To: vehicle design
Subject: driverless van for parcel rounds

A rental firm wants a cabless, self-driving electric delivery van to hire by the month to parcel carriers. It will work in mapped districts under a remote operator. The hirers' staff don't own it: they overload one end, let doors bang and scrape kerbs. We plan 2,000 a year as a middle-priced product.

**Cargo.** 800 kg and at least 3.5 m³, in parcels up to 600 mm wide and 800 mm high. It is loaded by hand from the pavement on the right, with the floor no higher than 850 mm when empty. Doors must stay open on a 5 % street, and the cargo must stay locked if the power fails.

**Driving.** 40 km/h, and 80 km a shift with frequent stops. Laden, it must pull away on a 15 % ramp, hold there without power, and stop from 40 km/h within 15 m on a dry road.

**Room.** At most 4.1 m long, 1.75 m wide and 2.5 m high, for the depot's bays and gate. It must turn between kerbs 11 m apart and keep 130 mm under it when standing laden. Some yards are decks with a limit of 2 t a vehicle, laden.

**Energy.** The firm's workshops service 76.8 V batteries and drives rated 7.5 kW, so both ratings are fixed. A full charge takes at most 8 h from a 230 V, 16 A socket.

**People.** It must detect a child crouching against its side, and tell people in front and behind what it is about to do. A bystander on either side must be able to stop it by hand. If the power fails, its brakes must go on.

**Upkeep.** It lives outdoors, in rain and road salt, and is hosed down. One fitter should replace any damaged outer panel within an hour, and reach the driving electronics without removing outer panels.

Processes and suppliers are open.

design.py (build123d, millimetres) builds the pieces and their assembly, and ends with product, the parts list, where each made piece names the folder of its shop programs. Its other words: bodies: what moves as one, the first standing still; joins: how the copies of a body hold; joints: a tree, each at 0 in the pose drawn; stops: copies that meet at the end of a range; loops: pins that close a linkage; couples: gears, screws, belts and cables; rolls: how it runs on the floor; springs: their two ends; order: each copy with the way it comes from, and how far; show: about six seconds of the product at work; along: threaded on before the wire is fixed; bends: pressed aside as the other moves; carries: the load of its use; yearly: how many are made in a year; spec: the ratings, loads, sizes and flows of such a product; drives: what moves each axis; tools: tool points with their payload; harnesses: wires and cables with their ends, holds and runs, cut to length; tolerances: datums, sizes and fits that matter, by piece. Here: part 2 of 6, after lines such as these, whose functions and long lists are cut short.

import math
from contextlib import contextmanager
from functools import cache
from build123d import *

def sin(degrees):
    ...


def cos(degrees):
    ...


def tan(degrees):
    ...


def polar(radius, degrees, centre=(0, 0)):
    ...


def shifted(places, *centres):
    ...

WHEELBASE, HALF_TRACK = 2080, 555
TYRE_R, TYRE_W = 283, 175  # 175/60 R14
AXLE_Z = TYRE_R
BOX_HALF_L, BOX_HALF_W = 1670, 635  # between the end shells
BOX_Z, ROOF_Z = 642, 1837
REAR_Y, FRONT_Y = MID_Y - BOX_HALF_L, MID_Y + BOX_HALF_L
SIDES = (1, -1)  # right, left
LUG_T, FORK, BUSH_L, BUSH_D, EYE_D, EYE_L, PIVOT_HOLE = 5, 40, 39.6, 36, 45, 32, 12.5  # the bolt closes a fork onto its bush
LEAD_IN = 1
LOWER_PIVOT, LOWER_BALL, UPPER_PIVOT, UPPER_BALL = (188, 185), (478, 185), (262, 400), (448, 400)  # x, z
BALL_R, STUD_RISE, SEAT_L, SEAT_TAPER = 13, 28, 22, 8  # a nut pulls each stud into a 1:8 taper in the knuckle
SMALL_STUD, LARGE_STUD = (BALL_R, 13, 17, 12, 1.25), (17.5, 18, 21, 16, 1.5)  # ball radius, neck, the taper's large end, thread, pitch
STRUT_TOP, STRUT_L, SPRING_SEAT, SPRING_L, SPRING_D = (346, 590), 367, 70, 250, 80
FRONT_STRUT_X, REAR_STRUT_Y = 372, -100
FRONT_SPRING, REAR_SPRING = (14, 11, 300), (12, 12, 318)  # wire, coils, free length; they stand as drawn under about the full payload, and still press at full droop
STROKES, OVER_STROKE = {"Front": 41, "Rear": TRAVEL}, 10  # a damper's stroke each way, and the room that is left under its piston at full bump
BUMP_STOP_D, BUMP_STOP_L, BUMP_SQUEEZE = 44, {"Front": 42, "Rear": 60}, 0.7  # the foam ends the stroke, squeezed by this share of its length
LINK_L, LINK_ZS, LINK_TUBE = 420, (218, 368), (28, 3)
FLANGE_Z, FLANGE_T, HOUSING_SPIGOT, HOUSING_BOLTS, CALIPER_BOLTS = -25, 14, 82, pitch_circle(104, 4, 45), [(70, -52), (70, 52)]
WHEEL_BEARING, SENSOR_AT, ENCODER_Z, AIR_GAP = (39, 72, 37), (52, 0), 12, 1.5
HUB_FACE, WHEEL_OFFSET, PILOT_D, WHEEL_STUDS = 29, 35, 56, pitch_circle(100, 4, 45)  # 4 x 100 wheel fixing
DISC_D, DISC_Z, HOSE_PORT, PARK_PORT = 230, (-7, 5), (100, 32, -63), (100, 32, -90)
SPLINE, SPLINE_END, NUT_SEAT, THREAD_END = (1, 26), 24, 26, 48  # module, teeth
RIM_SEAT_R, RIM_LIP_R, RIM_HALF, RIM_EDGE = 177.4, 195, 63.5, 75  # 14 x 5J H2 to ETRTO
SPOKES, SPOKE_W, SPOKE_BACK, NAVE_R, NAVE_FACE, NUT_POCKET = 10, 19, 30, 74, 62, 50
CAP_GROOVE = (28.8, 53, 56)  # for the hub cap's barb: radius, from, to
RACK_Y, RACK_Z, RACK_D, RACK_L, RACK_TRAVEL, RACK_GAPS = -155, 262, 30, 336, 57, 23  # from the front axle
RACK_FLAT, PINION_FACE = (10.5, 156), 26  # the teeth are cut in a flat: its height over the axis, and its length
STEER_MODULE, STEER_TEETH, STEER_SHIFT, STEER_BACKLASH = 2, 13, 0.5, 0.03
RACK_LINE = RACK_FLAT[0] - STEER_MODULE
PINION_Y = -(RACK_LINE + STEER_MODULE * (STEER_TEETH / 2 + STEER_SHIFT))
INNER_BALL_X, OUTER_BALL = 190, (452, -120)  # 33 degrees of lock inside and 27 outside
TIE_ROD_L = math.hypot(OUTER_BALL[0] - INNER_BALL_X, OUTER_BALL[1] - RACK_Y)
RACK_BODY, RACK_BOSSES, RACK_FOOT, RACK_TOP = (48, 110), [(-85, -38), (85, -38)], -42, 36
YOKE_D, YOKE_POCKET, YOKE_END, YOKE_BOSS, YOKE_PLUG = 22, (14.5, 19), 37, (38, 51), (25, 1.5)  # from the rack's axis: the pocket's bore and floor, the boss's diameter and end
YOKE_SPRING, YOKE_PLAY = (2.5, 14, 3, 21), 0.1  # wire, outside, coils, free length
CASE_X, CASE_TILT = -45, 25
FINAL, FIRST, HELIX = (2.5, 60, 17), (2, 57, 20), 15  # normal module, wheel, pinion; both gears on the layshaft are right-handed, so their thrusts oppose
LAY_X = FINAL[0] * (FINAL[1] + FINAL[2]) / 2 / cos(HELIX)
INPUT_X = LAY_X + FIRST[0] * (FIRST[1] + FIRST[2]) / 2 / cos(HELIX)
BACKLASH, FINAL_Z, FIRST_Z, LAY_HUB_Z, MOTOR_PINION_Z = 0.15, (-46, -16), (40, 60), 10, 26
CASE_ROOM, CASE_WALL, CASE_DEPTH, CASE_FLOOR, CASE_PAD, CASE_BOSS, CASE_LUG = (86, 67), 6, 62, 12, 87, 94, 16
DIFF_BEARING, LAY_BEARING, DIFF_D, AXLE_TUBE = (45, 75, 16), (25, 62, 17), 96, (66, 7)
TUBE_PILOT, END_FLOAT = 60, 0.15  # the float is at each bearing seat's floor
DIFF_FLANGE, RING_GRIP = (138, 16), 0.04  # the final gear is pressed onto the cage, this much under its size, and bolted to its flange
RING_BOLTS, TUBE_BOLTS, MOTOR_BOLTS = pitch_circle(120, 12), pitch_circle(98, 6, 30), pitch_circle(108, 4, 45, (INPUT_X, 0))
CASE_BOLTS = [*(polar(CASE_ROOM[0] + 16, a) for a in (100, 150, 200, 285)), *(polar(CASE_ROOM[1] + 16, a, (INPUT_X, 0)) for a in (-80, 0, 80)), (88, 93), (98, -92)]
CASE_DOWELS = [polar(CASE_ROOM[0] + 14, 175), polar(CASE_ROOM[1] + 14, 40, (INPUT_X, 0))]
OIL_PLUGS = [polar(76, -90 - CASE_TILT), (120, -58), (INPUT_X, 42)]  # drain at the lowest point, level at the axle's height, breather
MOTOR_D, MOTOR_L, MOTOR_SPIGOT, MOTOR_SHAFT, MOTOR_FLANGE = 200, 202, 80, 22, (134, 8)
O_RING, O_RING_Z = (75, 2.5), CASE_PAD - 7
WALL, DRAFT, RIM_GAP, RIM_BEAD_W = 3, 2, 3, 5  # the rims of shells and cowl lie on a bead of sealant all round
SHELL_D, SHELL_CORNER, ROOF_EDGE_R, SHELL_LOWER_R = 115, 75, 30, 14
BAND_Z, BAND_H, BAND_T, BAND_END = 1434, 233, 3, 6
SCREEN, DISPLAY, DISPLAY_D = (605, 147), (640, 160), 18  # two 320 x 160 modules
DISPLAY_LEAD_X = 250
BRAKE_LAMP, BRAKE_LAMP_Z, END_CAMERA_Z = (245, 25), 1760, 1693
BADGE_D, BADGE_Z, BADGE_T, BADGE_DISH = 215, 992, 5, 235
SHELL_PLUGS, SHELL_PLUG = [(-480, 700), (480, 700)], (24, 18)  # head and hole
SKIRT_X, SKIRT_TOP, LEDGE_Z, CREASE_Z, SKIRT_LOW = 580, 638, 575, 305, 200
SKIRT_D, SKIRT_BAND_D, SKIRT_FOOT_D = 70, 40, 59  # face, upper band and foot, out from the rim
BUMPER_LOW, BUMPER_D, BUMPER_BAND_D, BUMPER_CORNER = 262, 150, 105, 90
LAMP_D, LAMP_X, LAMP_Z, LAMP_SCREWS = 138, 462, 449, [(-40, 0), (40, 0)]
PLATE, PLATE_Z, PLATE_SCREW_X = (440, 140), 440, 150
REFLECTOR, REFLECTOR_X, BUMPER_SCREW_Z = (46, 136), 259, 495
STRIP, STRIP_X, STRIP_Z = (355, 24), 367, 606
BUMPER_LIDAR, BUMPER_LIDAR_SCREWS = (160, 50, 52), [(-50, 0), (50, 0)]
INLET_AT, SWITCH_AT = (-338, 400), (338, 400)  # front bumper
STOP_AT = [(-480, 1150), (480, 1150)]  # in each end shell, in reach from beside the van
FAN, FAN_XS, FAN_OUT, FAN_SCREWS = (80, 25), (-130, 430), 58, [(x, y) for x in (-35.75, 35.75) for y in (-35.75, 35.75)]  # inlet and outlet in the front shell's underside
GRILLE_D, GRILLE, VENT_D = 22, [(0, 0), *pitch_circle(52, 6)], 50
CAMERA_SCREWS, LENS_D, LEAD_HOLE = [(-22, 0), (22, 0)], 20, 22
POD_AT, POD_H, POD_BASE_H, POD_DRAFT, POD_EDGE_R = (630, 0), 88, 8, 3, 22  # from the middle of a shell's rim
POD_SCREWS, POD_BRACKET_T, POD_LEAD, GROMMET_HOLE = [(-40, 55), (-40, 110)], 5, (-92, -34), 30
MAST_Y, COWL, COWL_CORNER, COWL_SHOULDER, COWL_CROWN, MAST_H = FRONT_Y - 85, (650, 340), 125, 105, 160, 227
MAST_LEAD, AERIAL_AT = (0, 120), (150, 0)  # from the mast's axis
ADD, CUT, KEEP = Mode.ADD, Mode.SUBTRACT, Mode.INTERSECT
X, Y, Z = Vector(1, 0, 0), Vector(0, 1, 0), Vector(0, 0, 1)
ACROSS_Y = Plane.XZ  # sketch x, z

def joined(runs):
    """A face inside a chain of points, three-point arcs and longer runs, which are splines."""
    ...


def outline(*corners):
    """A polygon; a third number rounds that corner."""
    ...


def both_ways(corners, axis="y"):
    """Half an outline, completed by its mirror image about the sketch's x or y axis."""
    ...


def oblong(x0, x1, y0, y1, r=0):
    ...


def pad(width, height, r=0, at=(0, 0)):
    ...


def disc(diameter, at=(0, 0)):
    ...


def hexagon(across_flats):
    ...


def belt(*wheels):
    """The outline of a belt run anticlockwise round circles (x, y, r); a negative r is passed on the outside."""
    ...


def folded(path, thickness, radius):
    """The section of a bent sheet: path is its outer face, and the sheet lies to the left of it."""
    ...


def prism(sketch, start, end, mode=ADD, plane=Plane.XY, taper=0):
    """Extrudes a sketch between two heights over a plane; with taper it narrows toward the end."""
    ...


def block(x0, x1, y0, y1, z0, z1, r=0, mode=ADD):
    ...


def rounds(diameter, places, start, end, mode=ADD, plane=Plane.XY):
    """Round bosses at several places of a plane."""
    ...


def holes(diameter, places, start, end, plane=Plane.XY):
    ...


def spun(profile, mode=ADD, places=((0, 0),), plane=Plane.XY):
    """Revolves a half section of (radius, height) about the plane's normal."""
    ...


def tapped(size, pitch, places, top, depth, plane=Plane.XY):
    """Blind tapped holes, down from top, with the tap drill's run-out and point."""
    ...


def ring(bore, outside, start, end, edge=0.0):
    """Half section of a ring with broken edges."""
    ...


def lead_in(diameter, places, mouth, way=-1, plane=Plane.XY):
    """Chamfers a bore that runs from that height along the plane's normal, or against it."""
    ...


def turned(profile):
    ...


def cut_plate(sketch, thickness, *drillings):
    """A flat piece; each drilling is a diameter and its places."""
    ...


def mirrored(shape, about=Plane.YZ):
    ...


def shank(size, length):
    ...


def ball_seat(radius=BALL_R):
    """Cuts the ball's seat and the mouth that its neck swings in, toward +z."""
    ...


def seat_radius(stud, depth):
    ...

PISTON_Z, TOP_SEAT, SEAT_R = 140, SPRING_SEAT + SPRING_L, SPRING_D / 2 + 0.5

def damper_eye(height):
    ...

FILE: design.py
def damper(end):
    stroke = STROKES[end]
    cap, floor = TOP_SEAT - stroke - round((1 - BUMP_SQUEEZE) * BUMP_STOP_L[end]), PISTON_Z - stroke - 8 - OVER_STROKE
    with BuildPart() as piece:
        spun([(0, 19), (13, 19), (13, 40), (21, 50), (21, SPRING_SEAT - 10), (SEAT_R, SPRING_SEAT - 5), (SEAT_R, SPRING_SEAT), (25.5, SPRING_SEAT), (25.5, SPRING_SEAT + 8), (21, SPRING_SEAT + 10), (21, cap), (7.03, cap),
              (7.03, PISTON_Z + stroke + 8), (16, PISTON_Z + stroke + 8), (16, floor), (0, floor)])
        damper_eye(0)
    return piece.part


def make_front_damper():
    return damper("Front")


def make_rear_damper():
    return damper("Rear")


def make_damper_rod():
    return turned([(0, PISTON_Z - 8), (15.95, PISTON_Z - 8), (15.95, PISTON_Z + 8), (7, PISTON_Z + 8), (7, TOP_SEAT), (6, TOP_SEAT), (6, TOP_SEAT + 16), (0, TOP_SEAT + 16)])


def make_damper_top():
    spigot, cup = SPRING_D / 2 - FRONT_SPRING[0] + 0.03, BUMP_STOP_D / 2 + 0.5  # the front spring's end coil is pushed onto the spigot
    with BuildPart() as piece:
        spun([(6, TOP_SEAT), (cup, TOP_SEAT), (cup, TOP_SEAT - 10), (spigot - 1, TOP_SEAT - 10), (spigot, TOP_SEAT - 9), (spigot, TOP_SEAT), (SEAT_R, TOP_SEAT), (SEAT_R, TOP_SEAT + 5), (13, TOP_SEAT + 12), (13, STRUT_L - 19), (0, STRUT_L - 19), (0, TOP_SEAT + 20), (6, TOP_SEAT + 20)])
        damper_eye(STRUT_L)
    return piece.part


def bump_stop(length):
    folds = [(BUMP_STOP_D / 2 - waist, -length * k / 7) for k, waist in enumerate((0, 0, 4, 1, 5, 2, 5, 7))]
    return turned([(6.75, 0), *folds, (6.75, -length)])


def make_front_bump_stop():
    return bump_stop(BUMP_STOP_L["Front"])


def make_rear_bump_stop():
    return bump_stop(BUMP_STOP_L["Rear"])


def make_front_spring():
    return turned(ring(SPRING_D - 2 * FRONT_SPRING[0], SPRING_D, 0, SPRING_L))


def make_rear_spring():
    return turned(ring(SPRING_D - 2 * REAR_SPRING[0], SPRING_D, 0, SPRING_L))


# ================================================================ wheel ends: x forward, z outward from the wheel's middle plane
def pitch_radius(module, teeth, helix=HELIX):
    return module * teeth / 2 / cos(helix)


def gear_outline(module, teeth, shift=0.0, backlash=BACKLASH, grow=0.0, helix=0):
    """20 degree involute teeth, one of them on +x; grow widens the outline for a splined bore."""
    pitch, slope = pitch_radius(module, teeth, helix), tan(20) / cos(helix)
    base, tip, root = pitch / math.hypot(1, slope), pitch + module * (1 + shift) + grow, pitch - module * (1.25 - shift) + 6 * grow
    unwound = lambda r: math.tan(a := math.acos(min(base / r, 1))) - a
    half = lambda r: math.degrees((module * (math.pi / 2 / cos(helix) + 2 * shift * slope) - backlash + 2 * grow) / (2 * pitch) + unwound(pitch) - unwound(r))
    start, runs = max(base, root), []
    flank = [start + (tip - start) * k for k in ((0, 0.2, 0.55, 1) if helix and teeth < 25 else (0, 0.5, 1))]  # a pinion's involute is too far from an arc
    for k in range(teeth):
        at = lambda r, side: Vector(polar(r, 360 * k / teeth + side * half(r)))
        runs += [[at(root, -1)], [at(r, -1) for r in flank], [at(r, 1) for r in flank[::-1]], [at(root, 1)]]
    return joined(runs)


def cut_teeth(module, teeth, start, end, shift=0.0, backlash=BACKLASH):
    prism(disc(module * (teeth + 6)) - gear_outline(module, teeth, shift, backlash, 0), start, end, CUT)


def gear_lead(module, teeth, hand):
    """How far a helical gear advances in one turn; hand is 1 for right and -1 for left."""
    return hand * 2 * math.pi * pitch_radius(module, teeth) / tan(HELIX)


def helical_teeth(module, teeth, start, end, hand):
    """Replaces a blank's rim by twisted teeth, one of which starts on +x."""
    core = 2 * (pitch_radius(module, teeth) - 1.5 * module)
    spun(ring(core, core + 8 * module, start, end), CUT)
    rim = Pos(Z=start) * (gear_outline(module, teeth, helix=HELIX) - disc(core - 1)).face()
    add(Solid.extrude_linear_with_rotation(rim, (0, 0, start), Z * (end - start), 360 * (end - start) / gear_lead(module, teeth, hand)))


def spline_bore():
    return gear_outline(*SPLINE, backlash=0, grow=0.06)


BEARING_END = FLANGE_Z + WHEEL_BEARING[2]
HUB = [(11.8, FLANGE_Z + 1), (18.5, FLANGE_Z + 1), (19.51, FLANGE_Z + 3), (19.51, BEARING_END), (24.5, BEARING_END), (28, HUB_FACE - 10), (62, HUB_FACE - 10), (63, HUB_FACE - 9), (63, HUB_FACE - 1), (62, HUB_FACE),
       (27.95, HUB_FACE), (27.95, 46), (27, 47), (23, 47), (23, NUT_SEAT), (11.8, NUT_SEAT)]
HOUSING = [(36.8, FLANGE_Z - 8), (40.2, FLANGE_Z - 8), (40.95, FLANGE_Z - 7.2), (40.95, FLANGE_Z), (61, FLANGE_Z), (62, FLANGE_Z + 1), (62, FLANGE_Z + 11), (61, FLANGE_Z + 12), (45, FLANGE_Z + 12), (43, FLANGE_Z + 14), (43, 13.5), (42, 14.5),
           (32, 14.5), (32, BEARING_END), (35.99, BEARING_END), (35.99, FLANGE_Z), (37.5, FLANGE_Z), (37.5, FLANGE_Z - 2.65), (35.99, FLANGE_Z - 2.65), (35.99, FLANGE_Z - 7.2)]
DISC = [(28.05, HUB_FACE + 0.6), (28.65, HUB_FACE), (65, HUB_FACE), (65, DISC_Z[0]), (DISC_D / 2, DISC_Z[0]), (DISC_D / 2, DISC_Z[1]), (73, DISC_Z[1]), (71, DISC_Z[1] + 2), (71, WHEEL_OFFSET - 1), (70, WHEEL_OFFSET), (28.05, WHEEL_OFFSET)]
COLLAR = [(14.03, FLANGE_Z - 13), (14.8, FLANGE_Z - 14), (20, FLANGE_Z - 14), (24.5, FLANGE_Z - 8), (24.5, FLANGE_Z), (14.03, FLANGE_Z)]
THREADED_END = [(8.8, SPLINE_END), (8.8, SPLINE_END + 3), (10, SPLINE_END + 3), (10, THREAD_END - 1.2), (8.8, THREAD_END), (0, THREAD_END)]
SPLINE_TIP, SPLINE_NECK, HUB_SPLINE = SPLINE[0] * (SPLINE[1] / 2 + 1), 11.7, (FLANGE_Z + 20, SPLINE_END)
SPLINED_END = [(SPLINE_NECK, HUB_SPLINE[0]), (SPLINE_TIP, HUB_SPLINE[0]), (SPLINE_TIP, SPLINE_END - 1), (SPLINE_TIP - 1, SPLINE_END), *THREADED_END]
HUB_PIN = [(0, FLANGE_Z - 8), (23.5, FLANGE_Z - 8), (24.5, FLANGE_Z - 7), (24.5, FLANGE_Z), (SPLINE_NECK, FLANGE_Z), *SPLINED_END]


def make_hub():
    with BuildPart() as piece:
        spun(HUB)
        prism(spline_bore(), FLANGE_Z, NUT_SEAT, CUT)
        holes(12.5, WHEEL_STUDS, 0, HUB_FACE)
    return piece.part


def make_bearing_housing():
    with BuildPart() as piece:
        spun(HOUSING)
        holes(10, [*HOUSING_BOLTS, SENSOR_AT], FLANGE_Z, FLANGE_Z + 12)
    return piece.part


SENSOR_HEAD, SENSOR_PORT = FLANGE_Z - FLANGE_T, FLANGE_Z - FLANGE_T - 20


def make_wheel_sensor():
    with BuildPart() as piece:
        spun([(0, SENSOR_HEAD), (5, SENSOR_HEAD), (5, FLANGE_Z + 12), (4.2, FLANGE_Z + 13), (4.2, ENCODER_Z - AIR_GAP), (0, ENCODER_Z - AIR_GAP)])
        prism(hexagon(17), SENSOR_HEAD - 8, SENSOR_HEAD)
        prism(pad(14, 16, 5), SENSOR_PORT, SENSOR_HEAD - 8)
    return piece.part


def make_encoder_ring():  # pressed onto the rim of the hub's flange
    rim = HUB[7][0] - 0.05
    return turned([(SENSOR_AT[0] - 6, ENCODER_Z), (rim + 0.8, ENCODER_Z), (rim + 0.8, HUB_FACE - 3), (rim, HUB_FACE - 3), (rim, ENCODER_Z + 1.5), (SENSOR_AT[0] - 6, ENCODER_Z + 1.5)])


def make_circlip():  # DIN 472 72 x 2.5
    with BuildPart() as piece:
        spun(ring(63, 75, 0, 2.5))
        block(0, 40, -5, 5, 0, 2.5, mode=CUT)
    return piece.part


def make_wheel_stud():
    return turned([(0, -14), (8, -14), (8, -10), (6.27, -10), (6.27, -0.5), (6, 0), (6, 30), (5, 31), (0, 31)])


def make_wheel_nut():  # 60 degree seat
    with BuildPart() as piece:
        spun([(0, -4), (9.9 - 4 * tan(30), -4), (9.9, 0), (9.9, 3), (0, 3)])
        prism(hexagon(17), 3, 15)
        spun([(0, 15), (8, 15), (5, 18), (0, 18)])
        holes(12, [(0, 0)], -4, 14)
    return piece.part


def make_hub_nut():
    with BuildPart() as piece:
        rounds(40, [(0, 0)], 0, 3)
        prism(hexagon(27), 3, 18)
        holes(20, [(0, 0)], 0, 18)
    return piece.part


def make_hub_pin():
    with BuildPart() as piece:
        spun(HUB_PIN)
        cut_teeth(*SPLINE, *HUB_SPLINE, backlash=0)
    return piece.part


def make_thrust_collar():
    return turned(COLLAR)


def make_brake_disc():
    with BuildPart() as piece:
        spun(DISC)
        holes(13, WHEEL_STUDS, HUB_FACE, WHEEL_OFFSET)
    return piece.part


def caliper(parking, up):
    """Its hose port and socket look toward +y or -y, whichever is up."""
    with BuildPart() as piece:
        prism(outline(*both_ways([(80, -42, 8), (126, -46, 10), (137, -18, 20)], "x")), FLANGE_Z, 22)
        for x, y in CALIPER_BOLTS:
            prism(belt((x, y, 12), (102, 0.75 * y, 14)), FLANGE_Z, FLANGE_Z + 12)
        rounds(50, [(HOSE_PORT[0], 0)], -72, FLANGE_Z)
        rounds(14, [HOSE_PORT[::2]], 0, -up * HOSE_PORT[1], plane=ACROSS_Y)
        if parking:
            prism(belt((PARK_PORT[0], 0, 22), (PARK_PORT[0], -38 * up, 18)), -104, -76)
            rounds(24, [(PARK_PORT[0], 0)], -76, -70)
            prism(pad(17, 16, 3, PARK_PORT[::2]), 0, -up * PARK_PORT[1], plane=ACROSS_Y)
        rounds(DISC_D + 6, [(0, 0)], DISC_Z[0] - 0.3, DISC_Z[1] + 0.3, CUT)
        holes(10, CALIPER_BOLTS, FLANGE_Z, FLANGE_Z + 12)
    return piece.part


def make_right_front_caliper():
    return caliper(False, 1)


def make_left_front_caliper():
    return caliper(False, -1)


def make_right_rear_caliper():
    return caliper(True, -1)


def make_left_rear_caliper():
    return caliper(True, 1)


FLANGE_HOLES = [*HOUSING_BOLTS, *CALIPER_BOLTS, SENSOR_AT]


def flange_holes():
    holes(11, FLANGE_HOLES, FLANGE_Z - FLANGE_T - 1, FLANGE_Z)


# the knuckle's three stud seats: forward, up, outward, and the way the seat looks
KNUCKLE_SEATS = [(0, LOWER_BALL[1] + STUD_RISE - AXLE_Z, LOWER_BALL[0] - HALF_TRACK, -1), (0, UPPER_BALL[1] - STUD_RISE - AXLE_Z, UPPER_BALL[0] - HALF_TRACK, 1),
                 (OUTER_BALL[1], RACK_Z + STUD_RISE - AXLE_Z, OUTER_BALL[0] - HALF_TRACK, -1)]
KNUCKLE_STUDS, KNUCKLE_DRAFT, SEAT_D, NUT_ROOM = (LARGE_STUD, SMALL_STUD, SMALL_STUD), 1.2, 26, 20


def knuckle_casting():
    back = FLANGE_Z - FLANGE_T
    with BuildPart() as piece:
        prism(belt((0, 0, 66), (*CALIPER_BOLTS[0], 15), (84, 0, -18), (*CALIPER_BOLTS[1], 15)), FLANGE_Z, back, taper=2)
        prism(oblong(-34, 34, 0, KNUCKLE_SEATS[1][1] - 4, 8), FLANGE_Z, back, taper=2)
        prism(belt((0, 0, 45), (OUTER_BALL[1], KNUCKLE_SEATS[2][1] + 10, 9)), FLANGE_Z, back, taper=2)
        for (x, y, z, way), stud in zip(KNUCKLE_SEATS, KNUCKLE_STUDS):
            stock, half = 1.8 + (FLANGE_Z - z) * tan(KNUCKLE_DRAFT), stud[2] + 2
            left, right = (x - 23, -54) if x else (-27, 27)
            with BuildPart() as arm:
                prism(oblong(left - 5, right + 5, *sorted((y + way * stock, y - way * (SEAT_L + stock)))), FLANGE_Z, z - half - 6, taper=KNUCKLE_DRAFT)
                prism(outline((left, FLANGE_Z), (x - half, z - half, half - 1), (x + (14 if x else half), z - half, 12 if x else half - 1), (right, back), (right + 0.5, FLANGE_Z)), -150, 150, KEEP, ACROSS_Y)
    return piece.part


def make_right_knuckle():
    with BuildPart() as piece:
        add(knuckle_casting())
        holes(HOUSING_SPIGOT, [(0, 0)], FLANGE_Z - FLANGE_T - 1, FLANGE_Z)
        flange_holes()
        for (x, y, z, way), stud in zip(KNUCKLE_SEATS, KNUCKLE_STUDS):
            seat = Plane((x, y, z), X, Y * way)
            holes(SEAT_D, [(0, 0)], 0, 5, seat)
            spun([(0, 0), (seat_radius(stud, 0), 0), (seat_radius(stud, SEAT_L), -SEAT_L), (0, -SEAT_L)], CUT, plane=seat)
            block(x - 60, x + 60, *sorted((y - way * SEAT_L, y - way * (SEAT_L + 10))), z - 40, z + NUT_ROOM, mode=CUT)
    return piece.part


def make_left_knuckle():
    return mirrored(make_right_knuckle(), Plane.XZ)


# from the rim's edge: flange, heel, the 5 degree bead seat and its safety hump
RIM_BEAD = [(RIM_LIP_R, RIM_EDGE), (RIM_LIP_R, RIM_HALF, 9.5), (RIM_SEAT_R, RIM_HALF, 6), (RIM_SEAT_R - 16 * tan(5), RIM_HALF - 16, 8), (RIM_SEAT_R + 0.2, RIM_HALF - 21, 8)]
RIM_WELL = [(175, -37, 8), (172, -8, 8), (159, 4, 6), (159, 23, 5), (175, 37, 5)]
RIM_OUTSIDE = [*((c[0], -c[1], *c[2:]) for c in RIM_BEAD), *RIM_WELL, *RIM_BEAD[::-1]]
RIM_INSIDE = [(183, RIM_EDGE), (171, 62), (169.5, 45), (151.5, SPOKE_BACK), (153, 1), (165, -11), (167.5, -37), (170.5, -45), (171.5, -62), (183, -RIM_EDGE)]
NAVE = [(0, WHEEL_OFFSET), (NAVE_R + 2, WHEEL_OFFSET), (NAVE_R, NAVE_FACE - 6), (NAVE_R - 6, NAVE_FACE), (0, NAVE_FACE)]


# snap-in valve TR413: an 11.5 hole in a wall of 4 at most, about the middle of the well's flank
VALVE_HOLE, VALVE_SEAT, VALVE_WALL = 11.5, 16, 3.8
WELL_FLANK = [Vector(r, 0, z) for r, z, _ in RIM_WELL[-2:]]
VALVE = Plane((WELL_FLANK[0] + WELL_FLANK[1]) / 2, Y, (WELL_FLANK[1] - WELL_FLANK[0]).cross(Y))
VALVE = Plane(Rot(Z=180 / SPOKES) * VALVE.location)


def make_tyre_valve():
    groove = VALVE_HOLE / 2 + 0.03
    return turned([(0, -6), (7, -6), (8, -0.3), (groove, -0.3), (groove, VALVE_WALL), (groove + 0.9, VALVE_WALL + 0.8), (groove, VALVE_WALL + 5), (4, 22), (4, 28), (4.8, 28), (4.8, 38), (0, 38)])


def wheel_casting(outside=RIM_OUTSIDE, nave=NAVE):
    with BuildPart() as spokes:
        for k in range(SPOKES):
            prism(Rot(Z=360 * k / SPOKES) * outline(*both_ways([(NAVE_R - 10, -SPOKE_W / 2 - 2), (180, 1 - SPOKE_W / 2)], "x")), SPOKE_BACK, RIM_EDGE, taper=3)
        spun([(NAVE_R - 8, WHEEL_OFFSET + 1), (NAVE_R + 4, WHEEL_OFFSET + 1), (140, WHEEL_OFFSET + 1), RIM_INSIDE[3], (160, 33), (172, 44), (176, 64), (130, 68), (NAVE_R - 8, NAVE_FACE - 2)], KEEP)
    with BuildPart() as piece:
        spun([*outside, *RIM_INSIDE])
        spun(nave)
        add(spokes.part)
    return piece.part


def make_wheel():
    with BuildPart() as piece:
        add(wheel_casting())
        holes(PILOT_D + 0.1, [(0, 0)], 0, RIM_EDGE)
        holes(2 * CAP_GROOVE[0], [(0, 0)], *CAP_GROOVE[1:])
        holes(VALVE_HOLE, [(0, 0)], -2, VALVE_WALL, VALVE)
        holes(VALVE_SEAT, [(0, 0)], VALVE_WALL, 14, VALVE)
        spun([(0, 0), (6.75, 0), (6.75, NUT_POCKET - 3.15 / tan(30)), (9.9, NUT_POCKET), (14, NUT_POCKET), (14, RIM_EDGE), (0, RIM_EDGE)], CUT, WHEEL_STUDS)
    return piece.part


def make_hub_cap():
    return turned([(26, 52), (27.7, 52), (28.55, 55), (28.55, 55.4), (27.95, 56), (27.95, NAVE_FACE), (31, NAVE_FACE), (30, NAVE_FACE + 3), (0, NAVE_FACE + 5), (0, NAVE_FACE + 3), (26, NAVE_FACE + 1)])


def make_tyre():
    half = TYRE_W / 2
    outside = [(RIM_SEAT_R - 14 * tan(5), RIM_HALF - 14), RIM_BEAD[2], (RIM_LIP_R + 1, RIM_HALF, 9), (RIM_LIP_R + 5, 78, 6), (236, half + 2, 70), (TYRE_R - 2, 77, 22), (TYRE_R, 50)]
    tread = [(TYRE_R - sunk, z + dz) for z in (44, 15) for sunk, dz in ((0, 3.5), (6, 2.5), (6, -2.5), (0, -3.5))]
    inside = [(TYRE_R - 14, 66, 20), (236, half - 7, 50), (RIM_LIP_R + 4, 56)]
    with BuildPart() as piece:
        spun(both_ways([*inside, *outside, *tread], "x"))
    return piece.part


# ================================================================ steering gear, about the middle of the rack
RACK_BUSH, PINION_BEARINGS = (RACK_D, 36, 25), (((15, 35, 11), -28), ((20, 42, 12), 18))
PINION_TIP = STEER_MODULE * (STEER_TEETH / 2 + 1 + STEER_SHIFT)
SEAT, GRIP = 0.006, 0.02  # over on the radius of a bearing's journal, k5 to m5; under on the diameter of its housing, N7
PINION_END, WORM_WHEEL_TOP = 80, 46
PINION = [(0, -28), (7, -28), (7.5 + SEAT, -27.5), (7.5 + SEAT, -17), (9.5, -17), (9.5, -PINION_FACE / 2), (PINION_TIP, -PINION_FACE / 2), (PINION_TIP, PINION_FACE / 2), (11, PINION_FACE / 2), (11, 18), (10 + SEAT, 18), (10 + SEAT, 29), (9.5, 29.5), (8.5, 29.5),
          (8.5, PINION_END - 1), (7.5, PINION_END), (0, PINION_END)]
PINION_KEY = (5, 36, 8.5, 52)  # width, length, shaft radius, middle
RACK_GAP = [(math.pi * STEER_MODULE / 4 + STEER_BACKLASH / 2 + h * tan(20), RACK_LINE + h) for h in (-1.25 * STEER_MODULE, STEER_MODULE + 1)]


def key_seat(width, length, radius, middle):
    """The place of a parallel key in its shaft, on +x: sunk to a depth that goes by its width."""
    return Plane((radius - {5: 3, 6: 3.5, 8: 4}[width], 0, middle), Z, X)


def cut_keyway(width, length, radius, middle, under=0.0):
    ends = [(s * (length - width) / 2, 0, (width - under) / 2) for s in (-1, 1)]
    prism(belt(*ends), 0, width, CUT, key_seat(width, length, radius, middle))


YOKE_PLANE, YOKE_THREAD_Y = Plane((0, 0, 0), X, Y), YOKE_END - 2


def rack_housing_casting(stock=0):
    outside, half = RACK_BODY
    with BuildPart() as piece:
        spun([(0, -half - stock), (outside / 2, -half - stock), (outside / 2, half + stock), (0, half + stock)], plane=Plane.YZ)
        for end in (RACK_FOOT - stock, RACK_TOP + stock):
            prism(disc(60, (0, PINION_Y)), 0, end, taper=2)
            for x, y in RACK_BOSSES:
                prism(disc(27, (x, y)), 0, end, taper=2)
        for end in (-9, 9):
            prism(oblong(-94, 94, -44, 0, 6), 0, end, taper=3)
        rounds(YOKE_BOSS[0], [(0, 0)], 0, YOKE_BOSS[1] + stock, plane=YOKE_PLANE)
    return piece.part


def make_rack_housing():
    half, (low, foot), (high, seat) = RACK_BODY[1], *PINION_BEARINGS
    with BuildPart() as piece:
        add(rack_housing_casting())
        holes(RACK_D + 2, [(0, 0)], -half, half, Plane.YZ)
        for s in SIDES:
            holes(RACK_BUSH[1], [(0, 0)], s * (half - RACK_BUSH[2]), s * half, Plane.YZ)
        for diameter, floor in ((high[1] - GRIP, seat), (37, -17), (low[1] - GRIP, foot), (26, foot - 2)):
            holes(diameter, [(0, PINION_Y)], floor, RACK_TOP)
        holes(11, RACK_BOSSES, RACK_FOOT, RACK_TOP)
        holes(YOKE_D, [(0, 0)], 0, YOKE_BOSS[1], YOKE_PLANE)
        holes(YOKE_PLUG[0], [(0, 0)], YOKE_THREAD_Y, YOKE_BOSS[1], YOKE_PLANE)
        holes(YOKE_PLUG[0] - YOKE_PLUG[1], [(0, 0)], YOKE_THREAD_Y - 3 * YOKE_PLUG[1], YOKE_THREAD_Y, YOKE_PLANE)
    return piece.part


RACK_BUSH_SECTION, RACK_RELIEF = ring(RACK_D + 0.1, RACK_BUSH[1] + 0.07, 0, RACK_BUSH[2], 0.5), (29, (1.7, 0))


def make_rack_bush():  # relieved where the teeth pass
    with BuildPart() as piece:
        spun(RACK_BUSH_SECTION)
        holes(RACK_RELIEF[0], [RACK_RELIEF[1]], 0, RACK_BUSH[2])
    return piece.part


YOKE_NOSE = 9


def make_rack_yoke():  # z away from the rack, whose back it presses toward the pinion
    with BuildPart() as piece:
        rounds(YOKE_D - 0.06, [(0, 0)], YOKE_NOSE, YOKE_END)
        holes(RACK_D, [(0, 0)], -YOKE_D, YOKE_D, Plane.YZ)
        holes(YOKE_POCKET[0], [(0, 0)], YOKE_POCKET[1], YOKE_END)
    return piece.part


YOKE_SPRING_L = YOKE_END + YOKE_PLAY - YOKE_POCKET[1]


def make_yoke_spring():
    return turned(ring(YOKE_SPRING[1] - 2 * YOKE_SPRING[0], YOKE_SPRING[1], 0, YOKE_SPRING_L))


def make_yoke_plug():
    with BuildPart() as piece:
        rounds(YOKE_PLUG[0], [(0, 0)], 0, 24)
        prism(hexagon(12), 14, 24, CUT)
    return piece.part


def make_yoke_lock_nut():  # KM5
    with BuildPart() as piece:
        spun(ring(YOKE_PLUG[0], 38, 0, 7))
        for k in range(4):
            prism(Rot(Z=90 * k) * oblong(17, 20, -2.5, 2.5), 0, 7, CUT)
    return piece.part


def make_rack():  # teeth toward +z
    with BuildPart() as piece:
        rounds(RACK_D, [(0, 0)], -RACK_L / 2, RACK_L / 2, plane=Plane.YZ)
        prism(pad(RACK_FLAT[1], RACK_D), RACK_FLAT[0], RACK_D, CUT)
        gap = outline(*both_ways(RACK_GAP))
        add([Solid.extrude(ACROSS_Y.offset(-RACK_D) * Pos((k - RACK_GAPS // 2) * math.pi * STEER_MODULE, 0) * gap, -Y * 2 * RACK_D) for k in range(RACK_GAPS)], mode=CUT)
        for s in SIDES:
            tapped(14, 1.5, [(0, 0)], RACK_L / 2, 20, Plane((0, 0, 0), Y, X * s))
    return piece.part


def make_steering_pinion():
    with BuildPart() as piece:
        spun(PINION)
        cut_teeth(STEER_MODULE, STEER_TEETH, -PINION_FACE / 2, PINION_FACE / 2, STEER_SHIFT, STEER_BACKLASH)
        cut_keyway(*PINION_KEY)
        tapped(8, 1.25, [(0, 0)], PINION_END, 18)
    return piece.part


STEER_BOLTS = shifted(RACK_BOSSES, (0, -PINION_Y))


def make_steering_motor():  # about the pinion, on the housing's top
    with BuildPart() as piece:
        prism(belt((*STEER_BOLTS[0], 13), (0, 0, 46), (*STEER_BOLTS[1], 13), (0, 0, 46)), 0, 10)
        rounds(41.95, [(0, 0)], -6, 0)
        spun([(0, 10), (52, 10), (52, 50), (46, 56), (30, 56), (30, 72), (0, 72)])
        rounds(38, [(45, 34)], -35, 60, plane=ACROSS_Y)
        rounds(80, [(45, 44)], 55, 165, plane=ACROSS_Y)
        block(0, 86, -208, -160, 4, 92, 6)
        add_sockets("Steering motor")
        spun([(0, -6), (17, -6), (17, 5.9), (44.1, 5.9), (44.1, WORM_WHEEL_TOP + 0.1), (16, WORM_WHEEL_TOP + 0.1), (16, 72), (0, 72)], CUT)
        holes(11, STEER_BOLTS, 0, 10)
    return piece.part


def make_steering_worm_wheel():
    with BuildPart() as piece:
        spun([(8.52, -6), (13, -6), (13, 6), (44, 6), (44, WORM_WHEEL_TOP), (8.52, WORM_WHEEL_TOP)])
        block(0, 10.8, -2.52, 2.52, -6, WORM_WHEEL_TOP, mode=CUT)
    return piece.part


def make_hole_plug():
    return turned([(0, 0), (14, 0), (14, -8), (16.04, -8), (16.04, 0), (19, 0), (18, 2), (0, 2)])


def spanner_flats(across, start, end):
    for s in SIDES:
        prism(pad(10, 2 * across, at=(s * (across / 2 + 5), 0)), start, end, CUT)


def make_inner_joint_socket():  # z along the rack, outward
    end = RACK_L / 2 - INNER_BALL_X
    with BuildPart() as piece:
        spun([(0, end - 16), (7, end - 16), (7, end), (20, end), (20, end + 12), (17, end + 15), (17, 4), (13, 8), (0, 8)])  # its collar meets the housing at full lock
        spanner_flats(36, end, end + 15)
        ball_seat()
    return piece.part


NECK_GROOVE = (19, 36, 46)  # for the bellows: diameter, and from and to along the tie rod


def make_inner_joint_ball():  # toe is set by turning it on the tie rod, as it spins in its socket
    with BuildPart() as piece:
        Sphere(BALL_R)
        spun([(0, 0), (6.5, 0), (6.5, 24), (10.5, 32), (10.5, 65), (7, 65), (7, 38), (0, 38)])
        spun(ring(NECK_GROOVE[0], 24, *NECK_GROOVE[1:]), CUT)
        spanner_flats(18, 53, 65)
    return piece.part


def make_tie_rod_end():  # its shank toward -x
    with BuildPart() as piece:
        spun([(0, -18), (13, -18), (18, -12), (18, 5), (13, 8), (0, 8)])
        rounds(21, [(0, 0)], -55, -14, plane=Plane.YZ)
        holes(14, [(0, 0)], -55, -26, Plane.YZ)
        ball_seat()
    return piece.part


TIE_ROD_Z, TIE_THREAD, TIE_ROD_FLATS = (43, TIE_ROD_L - 31), 36, 17
TIE_ROD_END = [(6, 0), (7, 1), (7, TIE_THREAD + 5), (10, TIE_THREAD + 8)]

TIE_ROD = [(0, TIE_ROD_Z[0]), *((r, TIE_ROD_Z[0] + z) for r, z in TIE_ROD_END), *((r, TIE_ROD_Z[1] - z) for r, z in TIE_ROD_END[::-1]), (0, TIE_ROD_Z[1])]


def make_tie_rod():
    with BuildPart() as piece:
        prism(hexagon(TIE_ROD_FLATS), *TIE_ROD_Z)
        spun(TIE_ROD, KEEP)
    return piece.part


def make_thin_nut():  # ISO 4035 M14 x 1.5
    return cut_plate(hexagon(21), 7, (14, [(0, 0)]))


BELLOWS_R, BELLOWS_T = 0.97 * RACK_BODY[0] / 2, 1.2  # its collar is stretched over the housing
FOLDS, FOLD_PITCH, FOLD_RS, CUFF_R = 8, 11, (24, 35), 22  # 197 mm of wall over 88: they open to 145 and close to 31 at full lock
NECK_D = NECK_GROOVE[0] + 4


def clamp_band(over, start):
    return turned(ring(over - 0.2, over + 1, start, start + 7))


def make_bellows_clamp():
    return clamp_band(2 * (BELLOWS_R + BELLOWS_T), -8.5)


def make_neck_clamp():
    return clamp_band(NECK_D, NECK_GROOVE[1] + 1.5)


def make_bellows():
    rod = Plane((0, 0, INNER_BALL_X - RACK_BODY[1]), Y, (OUTER_BALL[1] - RACK_Y, 0, OUTER_BALL[0] - INNER_BALL_X))
    inside = [(BELLOWS_R, -10), (BELLOWS_R, 0), *((FOLD_RS[k % 2], 3 + FOLD_PITCH * k / 2) for k in range(2 * FOLDS + 1))]
    slant, end = BELLOWS_T * math.hypot(1, 2 * (FOLD_RS[1] - FOLD_RS[0]) / FOLD_PITCH), inside[-1][1]
    outside = [(r + (slant if z > 0 else BELLOWS_T), z) for r, z in inside]
    with BuildPart() as piece:
        spun([*inside, (0, end), (0, end + BELLOWS_T), (outside[-1][0], end + BELLOWS_T), *outside[::-1]])
        holes(2 * CUFF_R, [(0, 0)], 0, 20, rod)
    return piece.part


def make_bellows_neck():  # about the inner joint's ball; its lip sits in the shank's groove
    (groove, start, end), t = NECK_GROOVE, BELLOWS_T
    return turned([(CUFF_R, 8), (CUFF_R, 17), (NECK_D / 2 + 1, start), (NECK_D / 2, start), (NECK_D / 2, end), (groove / 2 - 0.1, end), (groove / 2 - 0.1, start), (NECK_D / 2 - 0.4, start - 0.5), (CUFF_R - t, 16.5), (CUFF_R - t, 8)])


# ================================================================ drive axle; the case has x toward the motor and z to the right
def case_outline(grow):
    return belt((0, 0, CASE_ROOM[0] + grow), (INPUT_X, 0, CASE_ROOM[1] + grow))


def case_casting(motor_side, stock=0):
    """From the joint face toward +z."""
    floor, lean = CASE_DEPTH + CASE_FLOOR, stock * tan(DRAFT)
    with BuildPart() as piece:
        prism(case_outline(CASE_WALL + lean), -stock, floor, taper=DRAFT)
        prism(case_outline(CASE_WALL + 6 + lean), -stock, 10, taper=DRAFT)
        for at in CASE_BOLTS + CASE_DOWELS:
            prism(disc(22 + 2 * lean, at), -stock, CASE_LUG, taper=DRAFT)
        for diameter, x, top in ((124, 0, CASE_BOSS + stock), (88, LAY_X, CASE_PAD - 1), *([(MOTOR_FLANGE[0], INPUT_X, CASE_PAD + stock)] * motor_side)):
            prism(disc(diameter, (x, 0)), floor - 1, top, taper=3)
        prism(case_outline(lean), -stock, CASE_DEPTH, CUT, taper=DRAFT)
    return piece.part


PILOT_Z, DIFF_FLOOR, LAY_FLOOR = CASE_BOSS - 6, CASE_DEPTH + DIFF_BEARING[2], CASE_DEPTH + LAY_BEARING[2]
SEAL_D, SEAL_Z, SHAFT_ROOM = 52, PILOT_Z - 7, 44  # the seal goes in from outside
DIFF_SEAT, LAY_SEAT = DIFF_BEARING[1] + 0.02, LAY_BEARING[1] + 0.02  # H7: the outer rings slide
CASE_BORES = [(0, DIFF_SEAT, DIFF_FLOOR + END_FLOAT), (0, 60, DIFF_FLOOR + 1), (LAY_X, LAY_SEAT, LAY_FLOOR + END_FLOAT), (LAY_X, 52, LAY_FLOOR + 1)]


def case_half(motor_side):
    with BuildPart() as piece:
        add(case_casting(motor_side))
        for x, diameter, floor in CASE_BORES:
            holes(diameter, [(x, 0)], CASE_DEPTH - 1, floor)
        for x, diameter in ((0, DIFF_SEAT), (LAY_X, LAY_SEAT)):
            lead_in(diameter, [(x, 0)], CASE_DEPTH, 1)
        for diameter, floor in ((SHAFT_ROOM, CASE_DEPTH), (SEAL_D, SEAL_Z), (TUBE_PILOT, PILOT_Z)):
            holes(diameter, [(0, 0)], floor, CASE_BOSS)
        tapped(10, 1.5, TUBE_BOLTS, CASE_BOSS, 18)
        holes(7.98 if motor_side else 8.03, CASE_DOWELS, 0, CASE_LUG)
        holes(8 if motor_side else 9, CASE_BOLTS, 0, CASE_LUG)
        if motor_side:
            holes(MOTOR_SPIGOT, [(INPUT_X, 0)], CASE_DEPTH - 1, CASE_PAD)
            lead_in(MOTOR_SPIGOT, [(INPUT_X, 0)], CASE_PAD)
            tapped(8, 1.25, MOTOR_BOLTS, CASE_PAD, 15)
        else:
            holes(12, OIL_PLUGS, CASE_DEPTH - 1, CASE_DEPTH + CASE_FLOOR)
    return piece.part


def make_right_case():
    return case_half(True)


def make_left_case():
    return mirrored(case_half(False), Plane.XY)


def make_oil_plug():  # M12 x 1.5
    with BuildPart() as piece:
        spun([*shank(12, CASE_FLOOR), (8.5, 0), (8.5, 3), (0, 3)])
        prism(hexagon(13), 3, 9)
    return piece.part


def make_breather():
    with BuildPart() as piece:
        add(make_oil_plug())
        spun([(0, 9), (4, 9), (4, 12), (7, 12), (7, 18), (0, 19)])
    return piece.part


def make_shaft_seal():  # 35 x 52 x 7
    return turned([(17.5, 1), (19, 1), (20, 5.5), (24.5, 5.5), (24.5, 0), (25.4, 0), (26.02, 0.6), (26.02, 7), (18.5, 7), (17.5, 2)])


def make_differential():
    journal = [(DIFF_D / 2, 32), (DIFF_D / 2 - 4, 36), (26, 38), (26, CASE_DEPTH), (22.5, CASE_DEPTH), (22.5, DIFF_FLOOR), (18, DIFF_FLOOR), (18, 30.1), (27, 30.1)]
    with BuildPart() as piece:
        spun([*journal, *((r, -z) for r, z in reversed(journal))])
        spun(ring(DIFF_D - 2, DIFF_FLANGE[0], FINAL_Z[1], FINAL_Z[1] + DIFF_FLANGE[1]))
        rounds(14, [(0, 0)], -30, 30, plane=Plane.YZ)
        for s in SIDES:  # the planets on their cross pin
            spun([(0, 15), (9, 15), (15, 28), (0, 28)], plane=Plane((0, 0, 0), Y, X * s))
        holes(10, RING_BOLTS, FINAL_Z[1], FINAL_Z[1] + DIFF_FLANGE[1])
    return piece.part


SHAFT_START = 8  # from the case's joint face


def make_side_gear():
    with BuildPart() as piece:
        spun([(0, 10), (15.3, 10), (26, 15.3), (26, 22), (20, 30), (0, 30)])
        prism(spline_bore(), 0, 30, CUT)
    return piece.part


def gear_tip(module, teeth):
    return pitch_radius(module, teeth) + module


RING_BORE, RING_HOLE = DIFF_D - RING_GRIP, 10.5
FINAL_GEAR = [(RING_BORE / 2, FINAL_Z[0]), (gear_tip(*FINAL[:2]), FINAL_Z[0]), (gear_tip(*FINAL[:2]), FINAL_Z[1]), (DIFF_D / 2 + 0.8, FINAL_Z[1]), (RING_BORE / 2, FINAL_Z[1] - 0.8)]
LAY_PINION_Z = (FINAL_Z[0] - 2, FINAL_Z[1] + 2)
LAYSHAFT = [(0, -LAY_FLOOR), (12, -LAY_FLOOR), (12.5 + SEAT, 0.5 - LAY_FLOOR), (12.5 + SEAT, -CASE_DEPTH), (16, -CASE_DEPTH), (16, LAY_PINION_Z[0]), (gear_tip(FINAL[0], FINAL[2]), LAY_PINION_Z[0]), (gear_tip(FINAL[0], FINAL[2]), LAY_PINION_Z[1]), (17.5, LAY_PINION_Z[1]),
            (17.5, LAY_HUB_Z), (15, LAY_HUB_Z), (15, CASE_DEPTH - 1), (14.5, CASE_DEPTH - 0.5), (12.5 + SEAT, CASE_DEPTH - 0.5), (12.5 + SEAT, LAY_FLOOR - 0.5), (12, LAY_FLOOR), (0, LAY_FLOOR)]
LAY_GEAR = [(15.02, LAY_HUB_Z + 0.8), (15.8, LAY_HUB_Z), (24, LAY_HUB_Z), (24, FIRST_Z[0]), (gear_tip(*FIRST[:2]), FIRST_Z[0]), (gear_tip(*FIRST[:2]), FIRST_Z[1]), (21, FIRST_Z[1]), (21, CASE_DEPTH), (15.02, CASE_DEPTH)]
MOTOR_PINION = [(11.02, MOTOR_PINION_Z), (gear_tip(FIRST[0], FIRST[2]), MOTOR_PINION_Z), (gear_tip(FIRST[0], FIRST[2]), CASE_DEPTH), (11.6, CASE_DEPTH), (11.02, CASE_DEPTH - 0.6)]
LAY_KEY, MOTOR_KEY = (8, 45, 15, 36), (6, 32, MOTOR_SHAFT / 2, 44.5)
HUB_KEYWAYS = {8: 18.3, 6: 13.8}  # DIN 6885, from the axis
# degrees by which layshaft and rotor are turned for their teeth to mesh
LAY_TURN = 360 * (LAY_PINION_Z[0] - FINAL_Z[0]) / gear_lead(FINAL[0], FINAL[2], 1)
ROTOR_TURN = 180 / FIRST[2] - LAY_TURN * FIRST[1] / FIRST[2] + 360 * (MOTOR_PINION_Z - FIRST_Z[0]) / gear_lead(FIRST[0], FIRST[2], -1)


def make_final_gear():
    with BuildPart() as piece:
        spun(FINAL_GEAR)
        helical_teeth(*FINAL[:2], *FINAL_Z, -1)
        holes(RING_HOLE, RING_BOLTS, *FINAL_Z)
    return piece.part


def make_layshaft():
    with BuildPart() as piece:
        spun(LAYSHAFT)
        helical_teeth(FINAL[0], FINAL[2], *LAY_PINION_Z, 1)
        cut_keyway(*LAY_KEY)
    return piece.part


def keyed_gear(profile, module, teeth, span, hand, key):
    with BuildPart() as piece:
        spun(profile)
        helical_teeth(module, teeth, *span, hand)
        block(0, HUB_KEYWAYS[key], -key / 2, key / 2, 0, CASE_DEPTH, mode=CUT)
    return piece.part


def make_lay_gear():
    return keyed_gear(LAY_GEAR, *FIRST[:2], FIRST_Z, 1, LAY_KEY[0])


def make_motor_pinion():
    return keyed_gear(MOTOR_PINION, FIRST[0], FIRST[2], (MOTOR_PINION_Z, CASE_DEPTH), -1, MOTOR_KEY[0])


def make_pinion_washer():
    return turned(ring(8.4, 30, 0, 3))


MOTOR_FEET, MOTOR_FRONT = shifted(MOTOR_BOLTS, (-INPUT_X, 0)), CASE_PAD + 38
LEAD_BOX = Plane(Vector(polar(MOTOR_D / 2 + 18, 150 - CASE_TILT)) + Z * (CASE_PAD + 97), Z, Vector(polar(1, 150 - CASE_TILT)))


def make_motor_stator():  # about its axis, z as in the case; a neck behind the flange leaves room for bolts and spanner
    end, spigot, (flange, thick) = CASE_PAD + MOTOR_L, MOTOR_SPIGOT / 2 - 0.02, MOTOR_FLANGE
    with BuildPart() as piece:
        spun([(0, CASE_PAD - 14), (spigot - 1, CASE_PAD - 14), (spigot, CASE_PAD - 13), (spigot, CASE_PAD), (flange / 2, CASE_PAD), (flange / 2, CASE_PAD + thick), (38, CASE_PAD + thick), (38, MOTOR_FRONT),
              (88, MOTOR_FRONT), (94, MOTOR_FRONT + 6), (94, MOTOR_FRONT + 16), (86, MOTOR_FRONT + 16), (86, end - 30), (94, end - 30), (94, end - 18), (80, end - 10), (45, end - 10), (42, end), (0, end)])
        add([Solid.extrude(Plane.XY.offset(MOTOR_FRONT + 18) * Rot(Z=15 * k) * oblong(80, MOTOR_D / 2, -2, 2), Z * (end - MOTOR_FRONT - 50)) for k in range(24)])
        prism(pad(116, 50, 8), -35, 0, plane=LEAD_BOX)
        prism(pad(50, 26, 10, (-14, 0)), 0, 12, plane=LEAD_BOX)
        rounds(14, [(46, 0)], 0, 12, plane=LEAD_BOX)
        spun([(0, 0), (15.03, 0), (15.03, MOTOR_FRONT + 20), (52.5, MOTOR_FRONT + 20), (52.5, end - 34), (15.03, end - 34), (15.03, end - 8), (0, end - 8)], CUT)
        spun(ring(MOTOR_SPIGOT - 4, MOTOR_SPIGOT + 1, O_RING_Z - 1.7, O_RING_Z + 1.7), CUT)  # the O-ring is squeezed by a fifth
        holes(9, MOTOR_FEET, CASE_PAD, CASE_PAD + thick)
    return piece.part


def make_motor_rotor():
    end, tip = CASE_PAD + MOTOR_L, MOTOR_PINION_Z + 1
    with BuildPart() as piece:
        spun([(4, tip), (MOTOR_SHAFT / 2, tip), (MOTOR_SHAFT / 2, CASE_DEPTH), (15, CASE_DEPTH), (15, MOTOR_FRONT + 20.1), (52, MOTOR_FRONT + 20.1), (52, end - 34.1), (15, end - 34.1), (15, end - 10), (0, end - 10), (0, tip + 20), (4, tip + 20)])
        cut_keyway(*MOTOR_KEY, under=0.03)  # P9
    return piece.part


def make_motor_seal():
    with BuildPart() as piece:
        Torus(sum(O_RING) / 2, O_RING[1] / 2)
    return piece.part


def shaft_start(s):
    """The half-shaft's inner end, in its wheel's z."""
    return s * CASE_X + SHAFT_START - HALF_TRACK


def half_shaft_profile(s):
    inner, tip, neck = shaft_start(s), SPLINE_TIP, SPLINE_NECK
    return [(0, inner), (tip - 1, inner), (tip, inner + 1), (tip, inner + 28), (neck, inner + 28), (neck, inner + 42), (16.5, inner + 42), (17.5, inner + 45), (17.5, inner + 90), (18, inner + 91), (18, FLANGE_Z - 14), (tip, FLANGE_Z - 14), (tip, FLANGE_Z), (neck, FLANGE_Z), *SPLINED_END]


def spline_spans(s):
    return (shaft_start(s), shaft_start(s) + 28), HUB_SPLINE


def half_shaft(s):
    with BuildPart() as piece:
        spun(half_shaft_profile(s))
        for span in spline_spans(s):
            cut_teeth(*SPLINE, *span, backlash=0)
    return piece.part


def make_right_half_shaft():
    return half_shaft(1)


def make_left_half_shaft():
    return half_shaft(-1)


def tube_span(s):
    return s * CASE_X + PILOT_Z + 0.5 - HALF_TRACK, FLANGE_Z - 9


def tube_profile(s):
    (start, end), outside, pilot = tube_span(s), AXLE_TUBE[0] / 2, TUBE_PILOT / 2 - 0.025
    shoulder = start + CASE_BOSS - PILOT_Z + 1
    return [(pilot - LEAD_IN, start), (pilot, start + LEAD_IN), (pilot, shoulder), (outside, shoulder), (outside, end), (outside - AXLE_TUBE[1], end), (outside - AXLE_TUBE[1], start)]


def axle_tube(s):
    return turned(tube_profile(s))


def make_right_axle_tube():
    return axle_tube(1)


def make_left_axle_tube():
    return axle_tube(-1)


TUBE_HOLE, TUBE_FLANGE_T, SPIGOT_DEPTH = AXLE_TUBE[0] + 0.4, 10, 8.5


def make_tube_flange():
    return cut_plate(disc(130), TUBE_FLANGE_T, (TUBE_HOLE, [(0, 0)]), (11, TUBE_BOLTS))


def end_flange_outline():
    return belt((0, 0, 72), (*CALIPER_BOLTS[0], 18), (88, 0, -18), (*CALIPER_BOLTS[1], 18))


def make_end_flange():
    with BuildPart() as piece:
        prism(end_flange_outline(), FLANGE_Z - FLANGE_T, FLANGE_Z)
        holes(TUBE_HOLE, [(0, 0)], FLANGE_Z - FLANGE_T, FLANGE_Z)
        holes(HOUSING_SPIGOT, [(0, 0)], FLANGE_Z - SPIGOT_DEPTH, FLANGE_Z)
        flange_holes()
    return piece.part


def make_link_plate():
    low, high = ((0, z - AXLE_Z) for z in LINK_ZS)
    return cut_plate(belt((*low, 25), (0, 0, 48), (*high, 25), (-55, 0, 15)), LUG_T, (TUBE_HOLE, [(0, 0)]), (PIVOT_HOLE, [low, high]))


def make_strut_plate():
    eye = (REAR_STRUT_Y, STRUT_TOP[1] - STRUT_L - AXLE_Z)
    crank = (eye[0] + 48, eye[1], 23)  # the arm runs level under the spring
    relief = disc(28, (0, LINK_ZS[0] - AXLE_Z))  # for the lower link's nut and its socket
    return cut_plate(belt((0, 0, 47), crank) + belt(crank, (*eye, 23)) - relief, LUG_T, (TUBE_HOLE, [(0, 0)]), (PIVOT_HOLE, [eye]))


# ================================================================ end shells and bumpers: x across, y height, z outward
def end_body(half, low, high, depth, corner, upper_r, lower_r, inset, under):
    """A drafted block with round corners, as the outside (inset 0) or the inside of a formed end cover; a tool runs on under the rim."""
    rim = inset - under * tan(DRAFT)
    with BuildPart() as body:
        prism(oblong(rim - half, half - rim, low + rim, high - rim), -under, depth - inset, taper=DRAFT)
        fillet(body.faces().sort_by(Axis.Z)[-1].edges().filter_by(Axis.Y), corner - inset)
        for way, radius in ((1, upper_r), (-1, lower_r)):
            wall = max(body.faces(), key=lambda f: f.normal_at().Y * way)
            fillet([e for e in wall.edges() if e.center().Z > 1], radius - inset)
    return body.part


def loop_at(body, height, sketch, margin):
    """The edges at one height round a sketch."""
    box = sketch.bounding_box()
    flat = body.edges().filter_by(lambda e: abs(e.bounding_box().min.Z - height) + e.bounding_box().size.Z < 0.01)
    return flat.filter_by_position(Axis.X, box.min.X - margin, box.max.X + margin).filter_by_position(Axis.Y, box.min.Y - margin, box.max.Y + margin)


def recess(body, sketch, face, sink, lip, inset):
    """Sinks a sketch under a formed face, with flanks of 45 degrees and a round lip."""
    reach = sink + 1 + inset * tan(22.5)
    prism(Face(sketch.outer_wire().offset_2d(reach)), face - inset + 1, face - inset - sink, CUT, taper=45)
    fillet(loop_at(body, face - inset, sketch, reach), lip - inset)
    fillet(loop_at(body, face - inset - sink, sketch, inset + 0.5), lip / 3.5 + inset)


def formed(body, *drillings, sealed=False):
    """A cover of even wall between two of its bodies; a sealed rim is trimmed back for its bead."""
    with BuildPart() as piece:
        add(body(0))
        add(body(WALL), mode=CUT)
        if sealed:
            split(bisect_by=Plane.XY.offset(RIM_GAP))
        for drilling in drillings:
            holes(*drilling)
    return piece.part


def shell_body(inset, under=0):
    with BuildPart() as body:
        add(end_body(BOX_HALF_W, BOX_Z, ROOF_Z, SHELL_D, SHELL_CORNER, ROOF_EDGE_R, SHELL_LOWER_R, inset, under))
        recess(body, pad(DISPLAY[0] + 10, DISPLAY[1] + 10, 10, (0, BAND_Z)), SHELL_D, DISPLAY_D, 21, inset)
        recess(body, disc(BADGE_DISH - 2 * BADGE_T, (0, BADGE_Z)), SHELL_D, BADGE_T, 7, inset)
    return body.part


def end_shell(face_leads, roof_leads, *more):
    roof = Plane((0, ROOF_Z, 0), X, Y)
    leads = [(s * (POD_AT[0] + POD_LEAD[0]), POD_LEAD[1]) for s in SIDES] + roof_leads
    return formed(shell_body, (LENS_D + 0.5, [(0, END_CAMERA_Z)], 0, SHELL_D), (4.5, shifted(CAMERA_SCREWS, (0, END_CAMERA_Z)), 0, SHELL_D),
                  (LEAD_HOLE, face_leads, 0, SHELL_D), (GROMMET_HOLE, [(DISPLAY_LEAD_X, BAND_Z)], 0, SHELL_D), (GROMMET_HOLE, leads, -10, 0, roof), *more, sealed=True)


def make_rear_shell():
    return end_shell([(0, BRAKE_LAMP_Z)], [], (22.5, STOP_AT, 0, SHELL_D), (SHELL_PLUG[1], SHELL_PLUGS, 0, SHELL_D))


def make_shell_plug():
    head, stem = SHELL_PLUG[0] / 2, SHELL_PLUG[1] / 2
    return turned([(0, 2), (head - 3, 1.6), (head, 0), (stem, 0), (stem, -WALL), (stem + 0.4, -WALL - 0.3), (stem - 0.6, -WALL - 4), (stem - 1.5, -WALL - 4), (stem - 1.5, 0), (0, 0)])


UNDERSIDE = Plane((0, BOX_Z + FAN_OUT * tan(DRAFT), FAN_OUT), X, (0, -cos(DRAFT), sin(DRAFT)))  # a shell's lower wall, seen from outside


def make_front_shell():
    vents = [(x, 0) for x in FAN_XS]
    return end_shell([], [(0, FRONT_Y - MAST_Y - MAST_LEAD[1])], (22.5, STOP_AT, 0, SHELL_D), (GRILLE_D, shifted(GRILLE, *vents), -WALL - 1, 1, UNDERSIDE), (4.5, shifted(FAN_SCREWS, *vents), -WALL - 1, 1, UNDERSIDE))


def air_filter(depth):
    """Standing on z = 0."""
    with BuildPart() as piece:
        prism(pad(FAN[0], FAN[0], 4), 0, depth)
        holes(FAN[0] - 4, [(0, 0)], 8, depth)
        holes(4, FAN_SCREWS, 0, 8)
    return piece.part


def make_outlet_filter():
    return air_filter(12)


def make_filter_fan():
    with BuildPart() as piece:
        add(air_filter(8 + FAN[1]))
        rounds(32, [(0, 0)], 8, 6 + FAN[1])
        for k in range(7):
            prism(Rot(Z=360 * k / 7) * oblong(14, FAN[0] / 2 - 4, -1, 1), 10, 4 + FAN[1])
    return piece.part


def make_band():
    side = lambda z: BOX_HALF_W + BAND_T / cos(DRAFT) - z * tan(DRAFT)
    face = SHELL_D + BAND_T
    with BuildPart() as piece:
        section = folded([(side(BAND_END), BAND_END), (side(face), face), (-side(face), face), (-side(BAND_END), BAND_END)], BAND_T, SHELL_CORNER)
        prism(section, -BAND_H / 2, BAND_H / 2, plane=ACROSS_Y)
        prism(pad(*SCREEN, 4), SHELL_D, face, CUT)
    return piece.part


def make_badge():
    return cut_plate(disc(BADGE_D), BADGE_T)


def bumper_body(inset, under=0):
    with BuildPart() as body:
        add(end_body(SKIRT_X + SKIRT_D, BUMPER_LOW, LEDGE_Z, BUMPER_D, BUMPER_CORNER, 22, 35, inset, under))
        add(end_body(SKIRT_X + SKIRT_BAND_D, LEDGE_Z - 60, SKIRT_TOP, BUMPER_BAND_D, 65, 8, 8, inset, under))
    return body.part


BUMPER_SCREWS = [(s * x, BUMPER_SCREW_Z) for s in SIDES for x in (PLATE_SCREW_X, REFLECTOR_X)]


def bumper(*more):
    lamps, deep = [(s * LAMP_X, LAMP_Z) for s in SIDES], (0, BUMPER_D)
    return formed(bumper_body, (GROMMET_HOLE, lamps, *deep), (LEAD_HOLE, [(0, STRIP_Z), (-STRIP_X, STRIP_Z), (STRIP_X, STRIP_Z)], *deep), (6.6, BUMPER_SCREWS, *deep),
                  (5.5, shifted(LAMP_SCREWS, *lamps) + shifted(BUMPER_LIDAR_SCREWS, (0, STRIP_Z)), *deep), *more)


def make_rear_bumper():
    return bumper()


def make_front_bumper():
    top = Plane((0, SKIRT_TOP - FAN_OUT * tan(DRAFT), FAN_OUT), X, (0, cos(DRAFT), sin(DRAFT)))
    return bumper((22.5, [SWITCH_AT], 0, BUMPER_D), (45, [INLET_AT], 0, BUMPER_D), (VENT_D, [(x, 0) for x in FAN_XS], -WALL - 1, 1, top))


def make_number_plate():
    return cut_plate(pad(*PLATE, 10), 1.5, (6.6, [(s * PLATE_SCREW_X, BUMPER_SCREW_Z - PLATE_Z) for s in SIDES]))
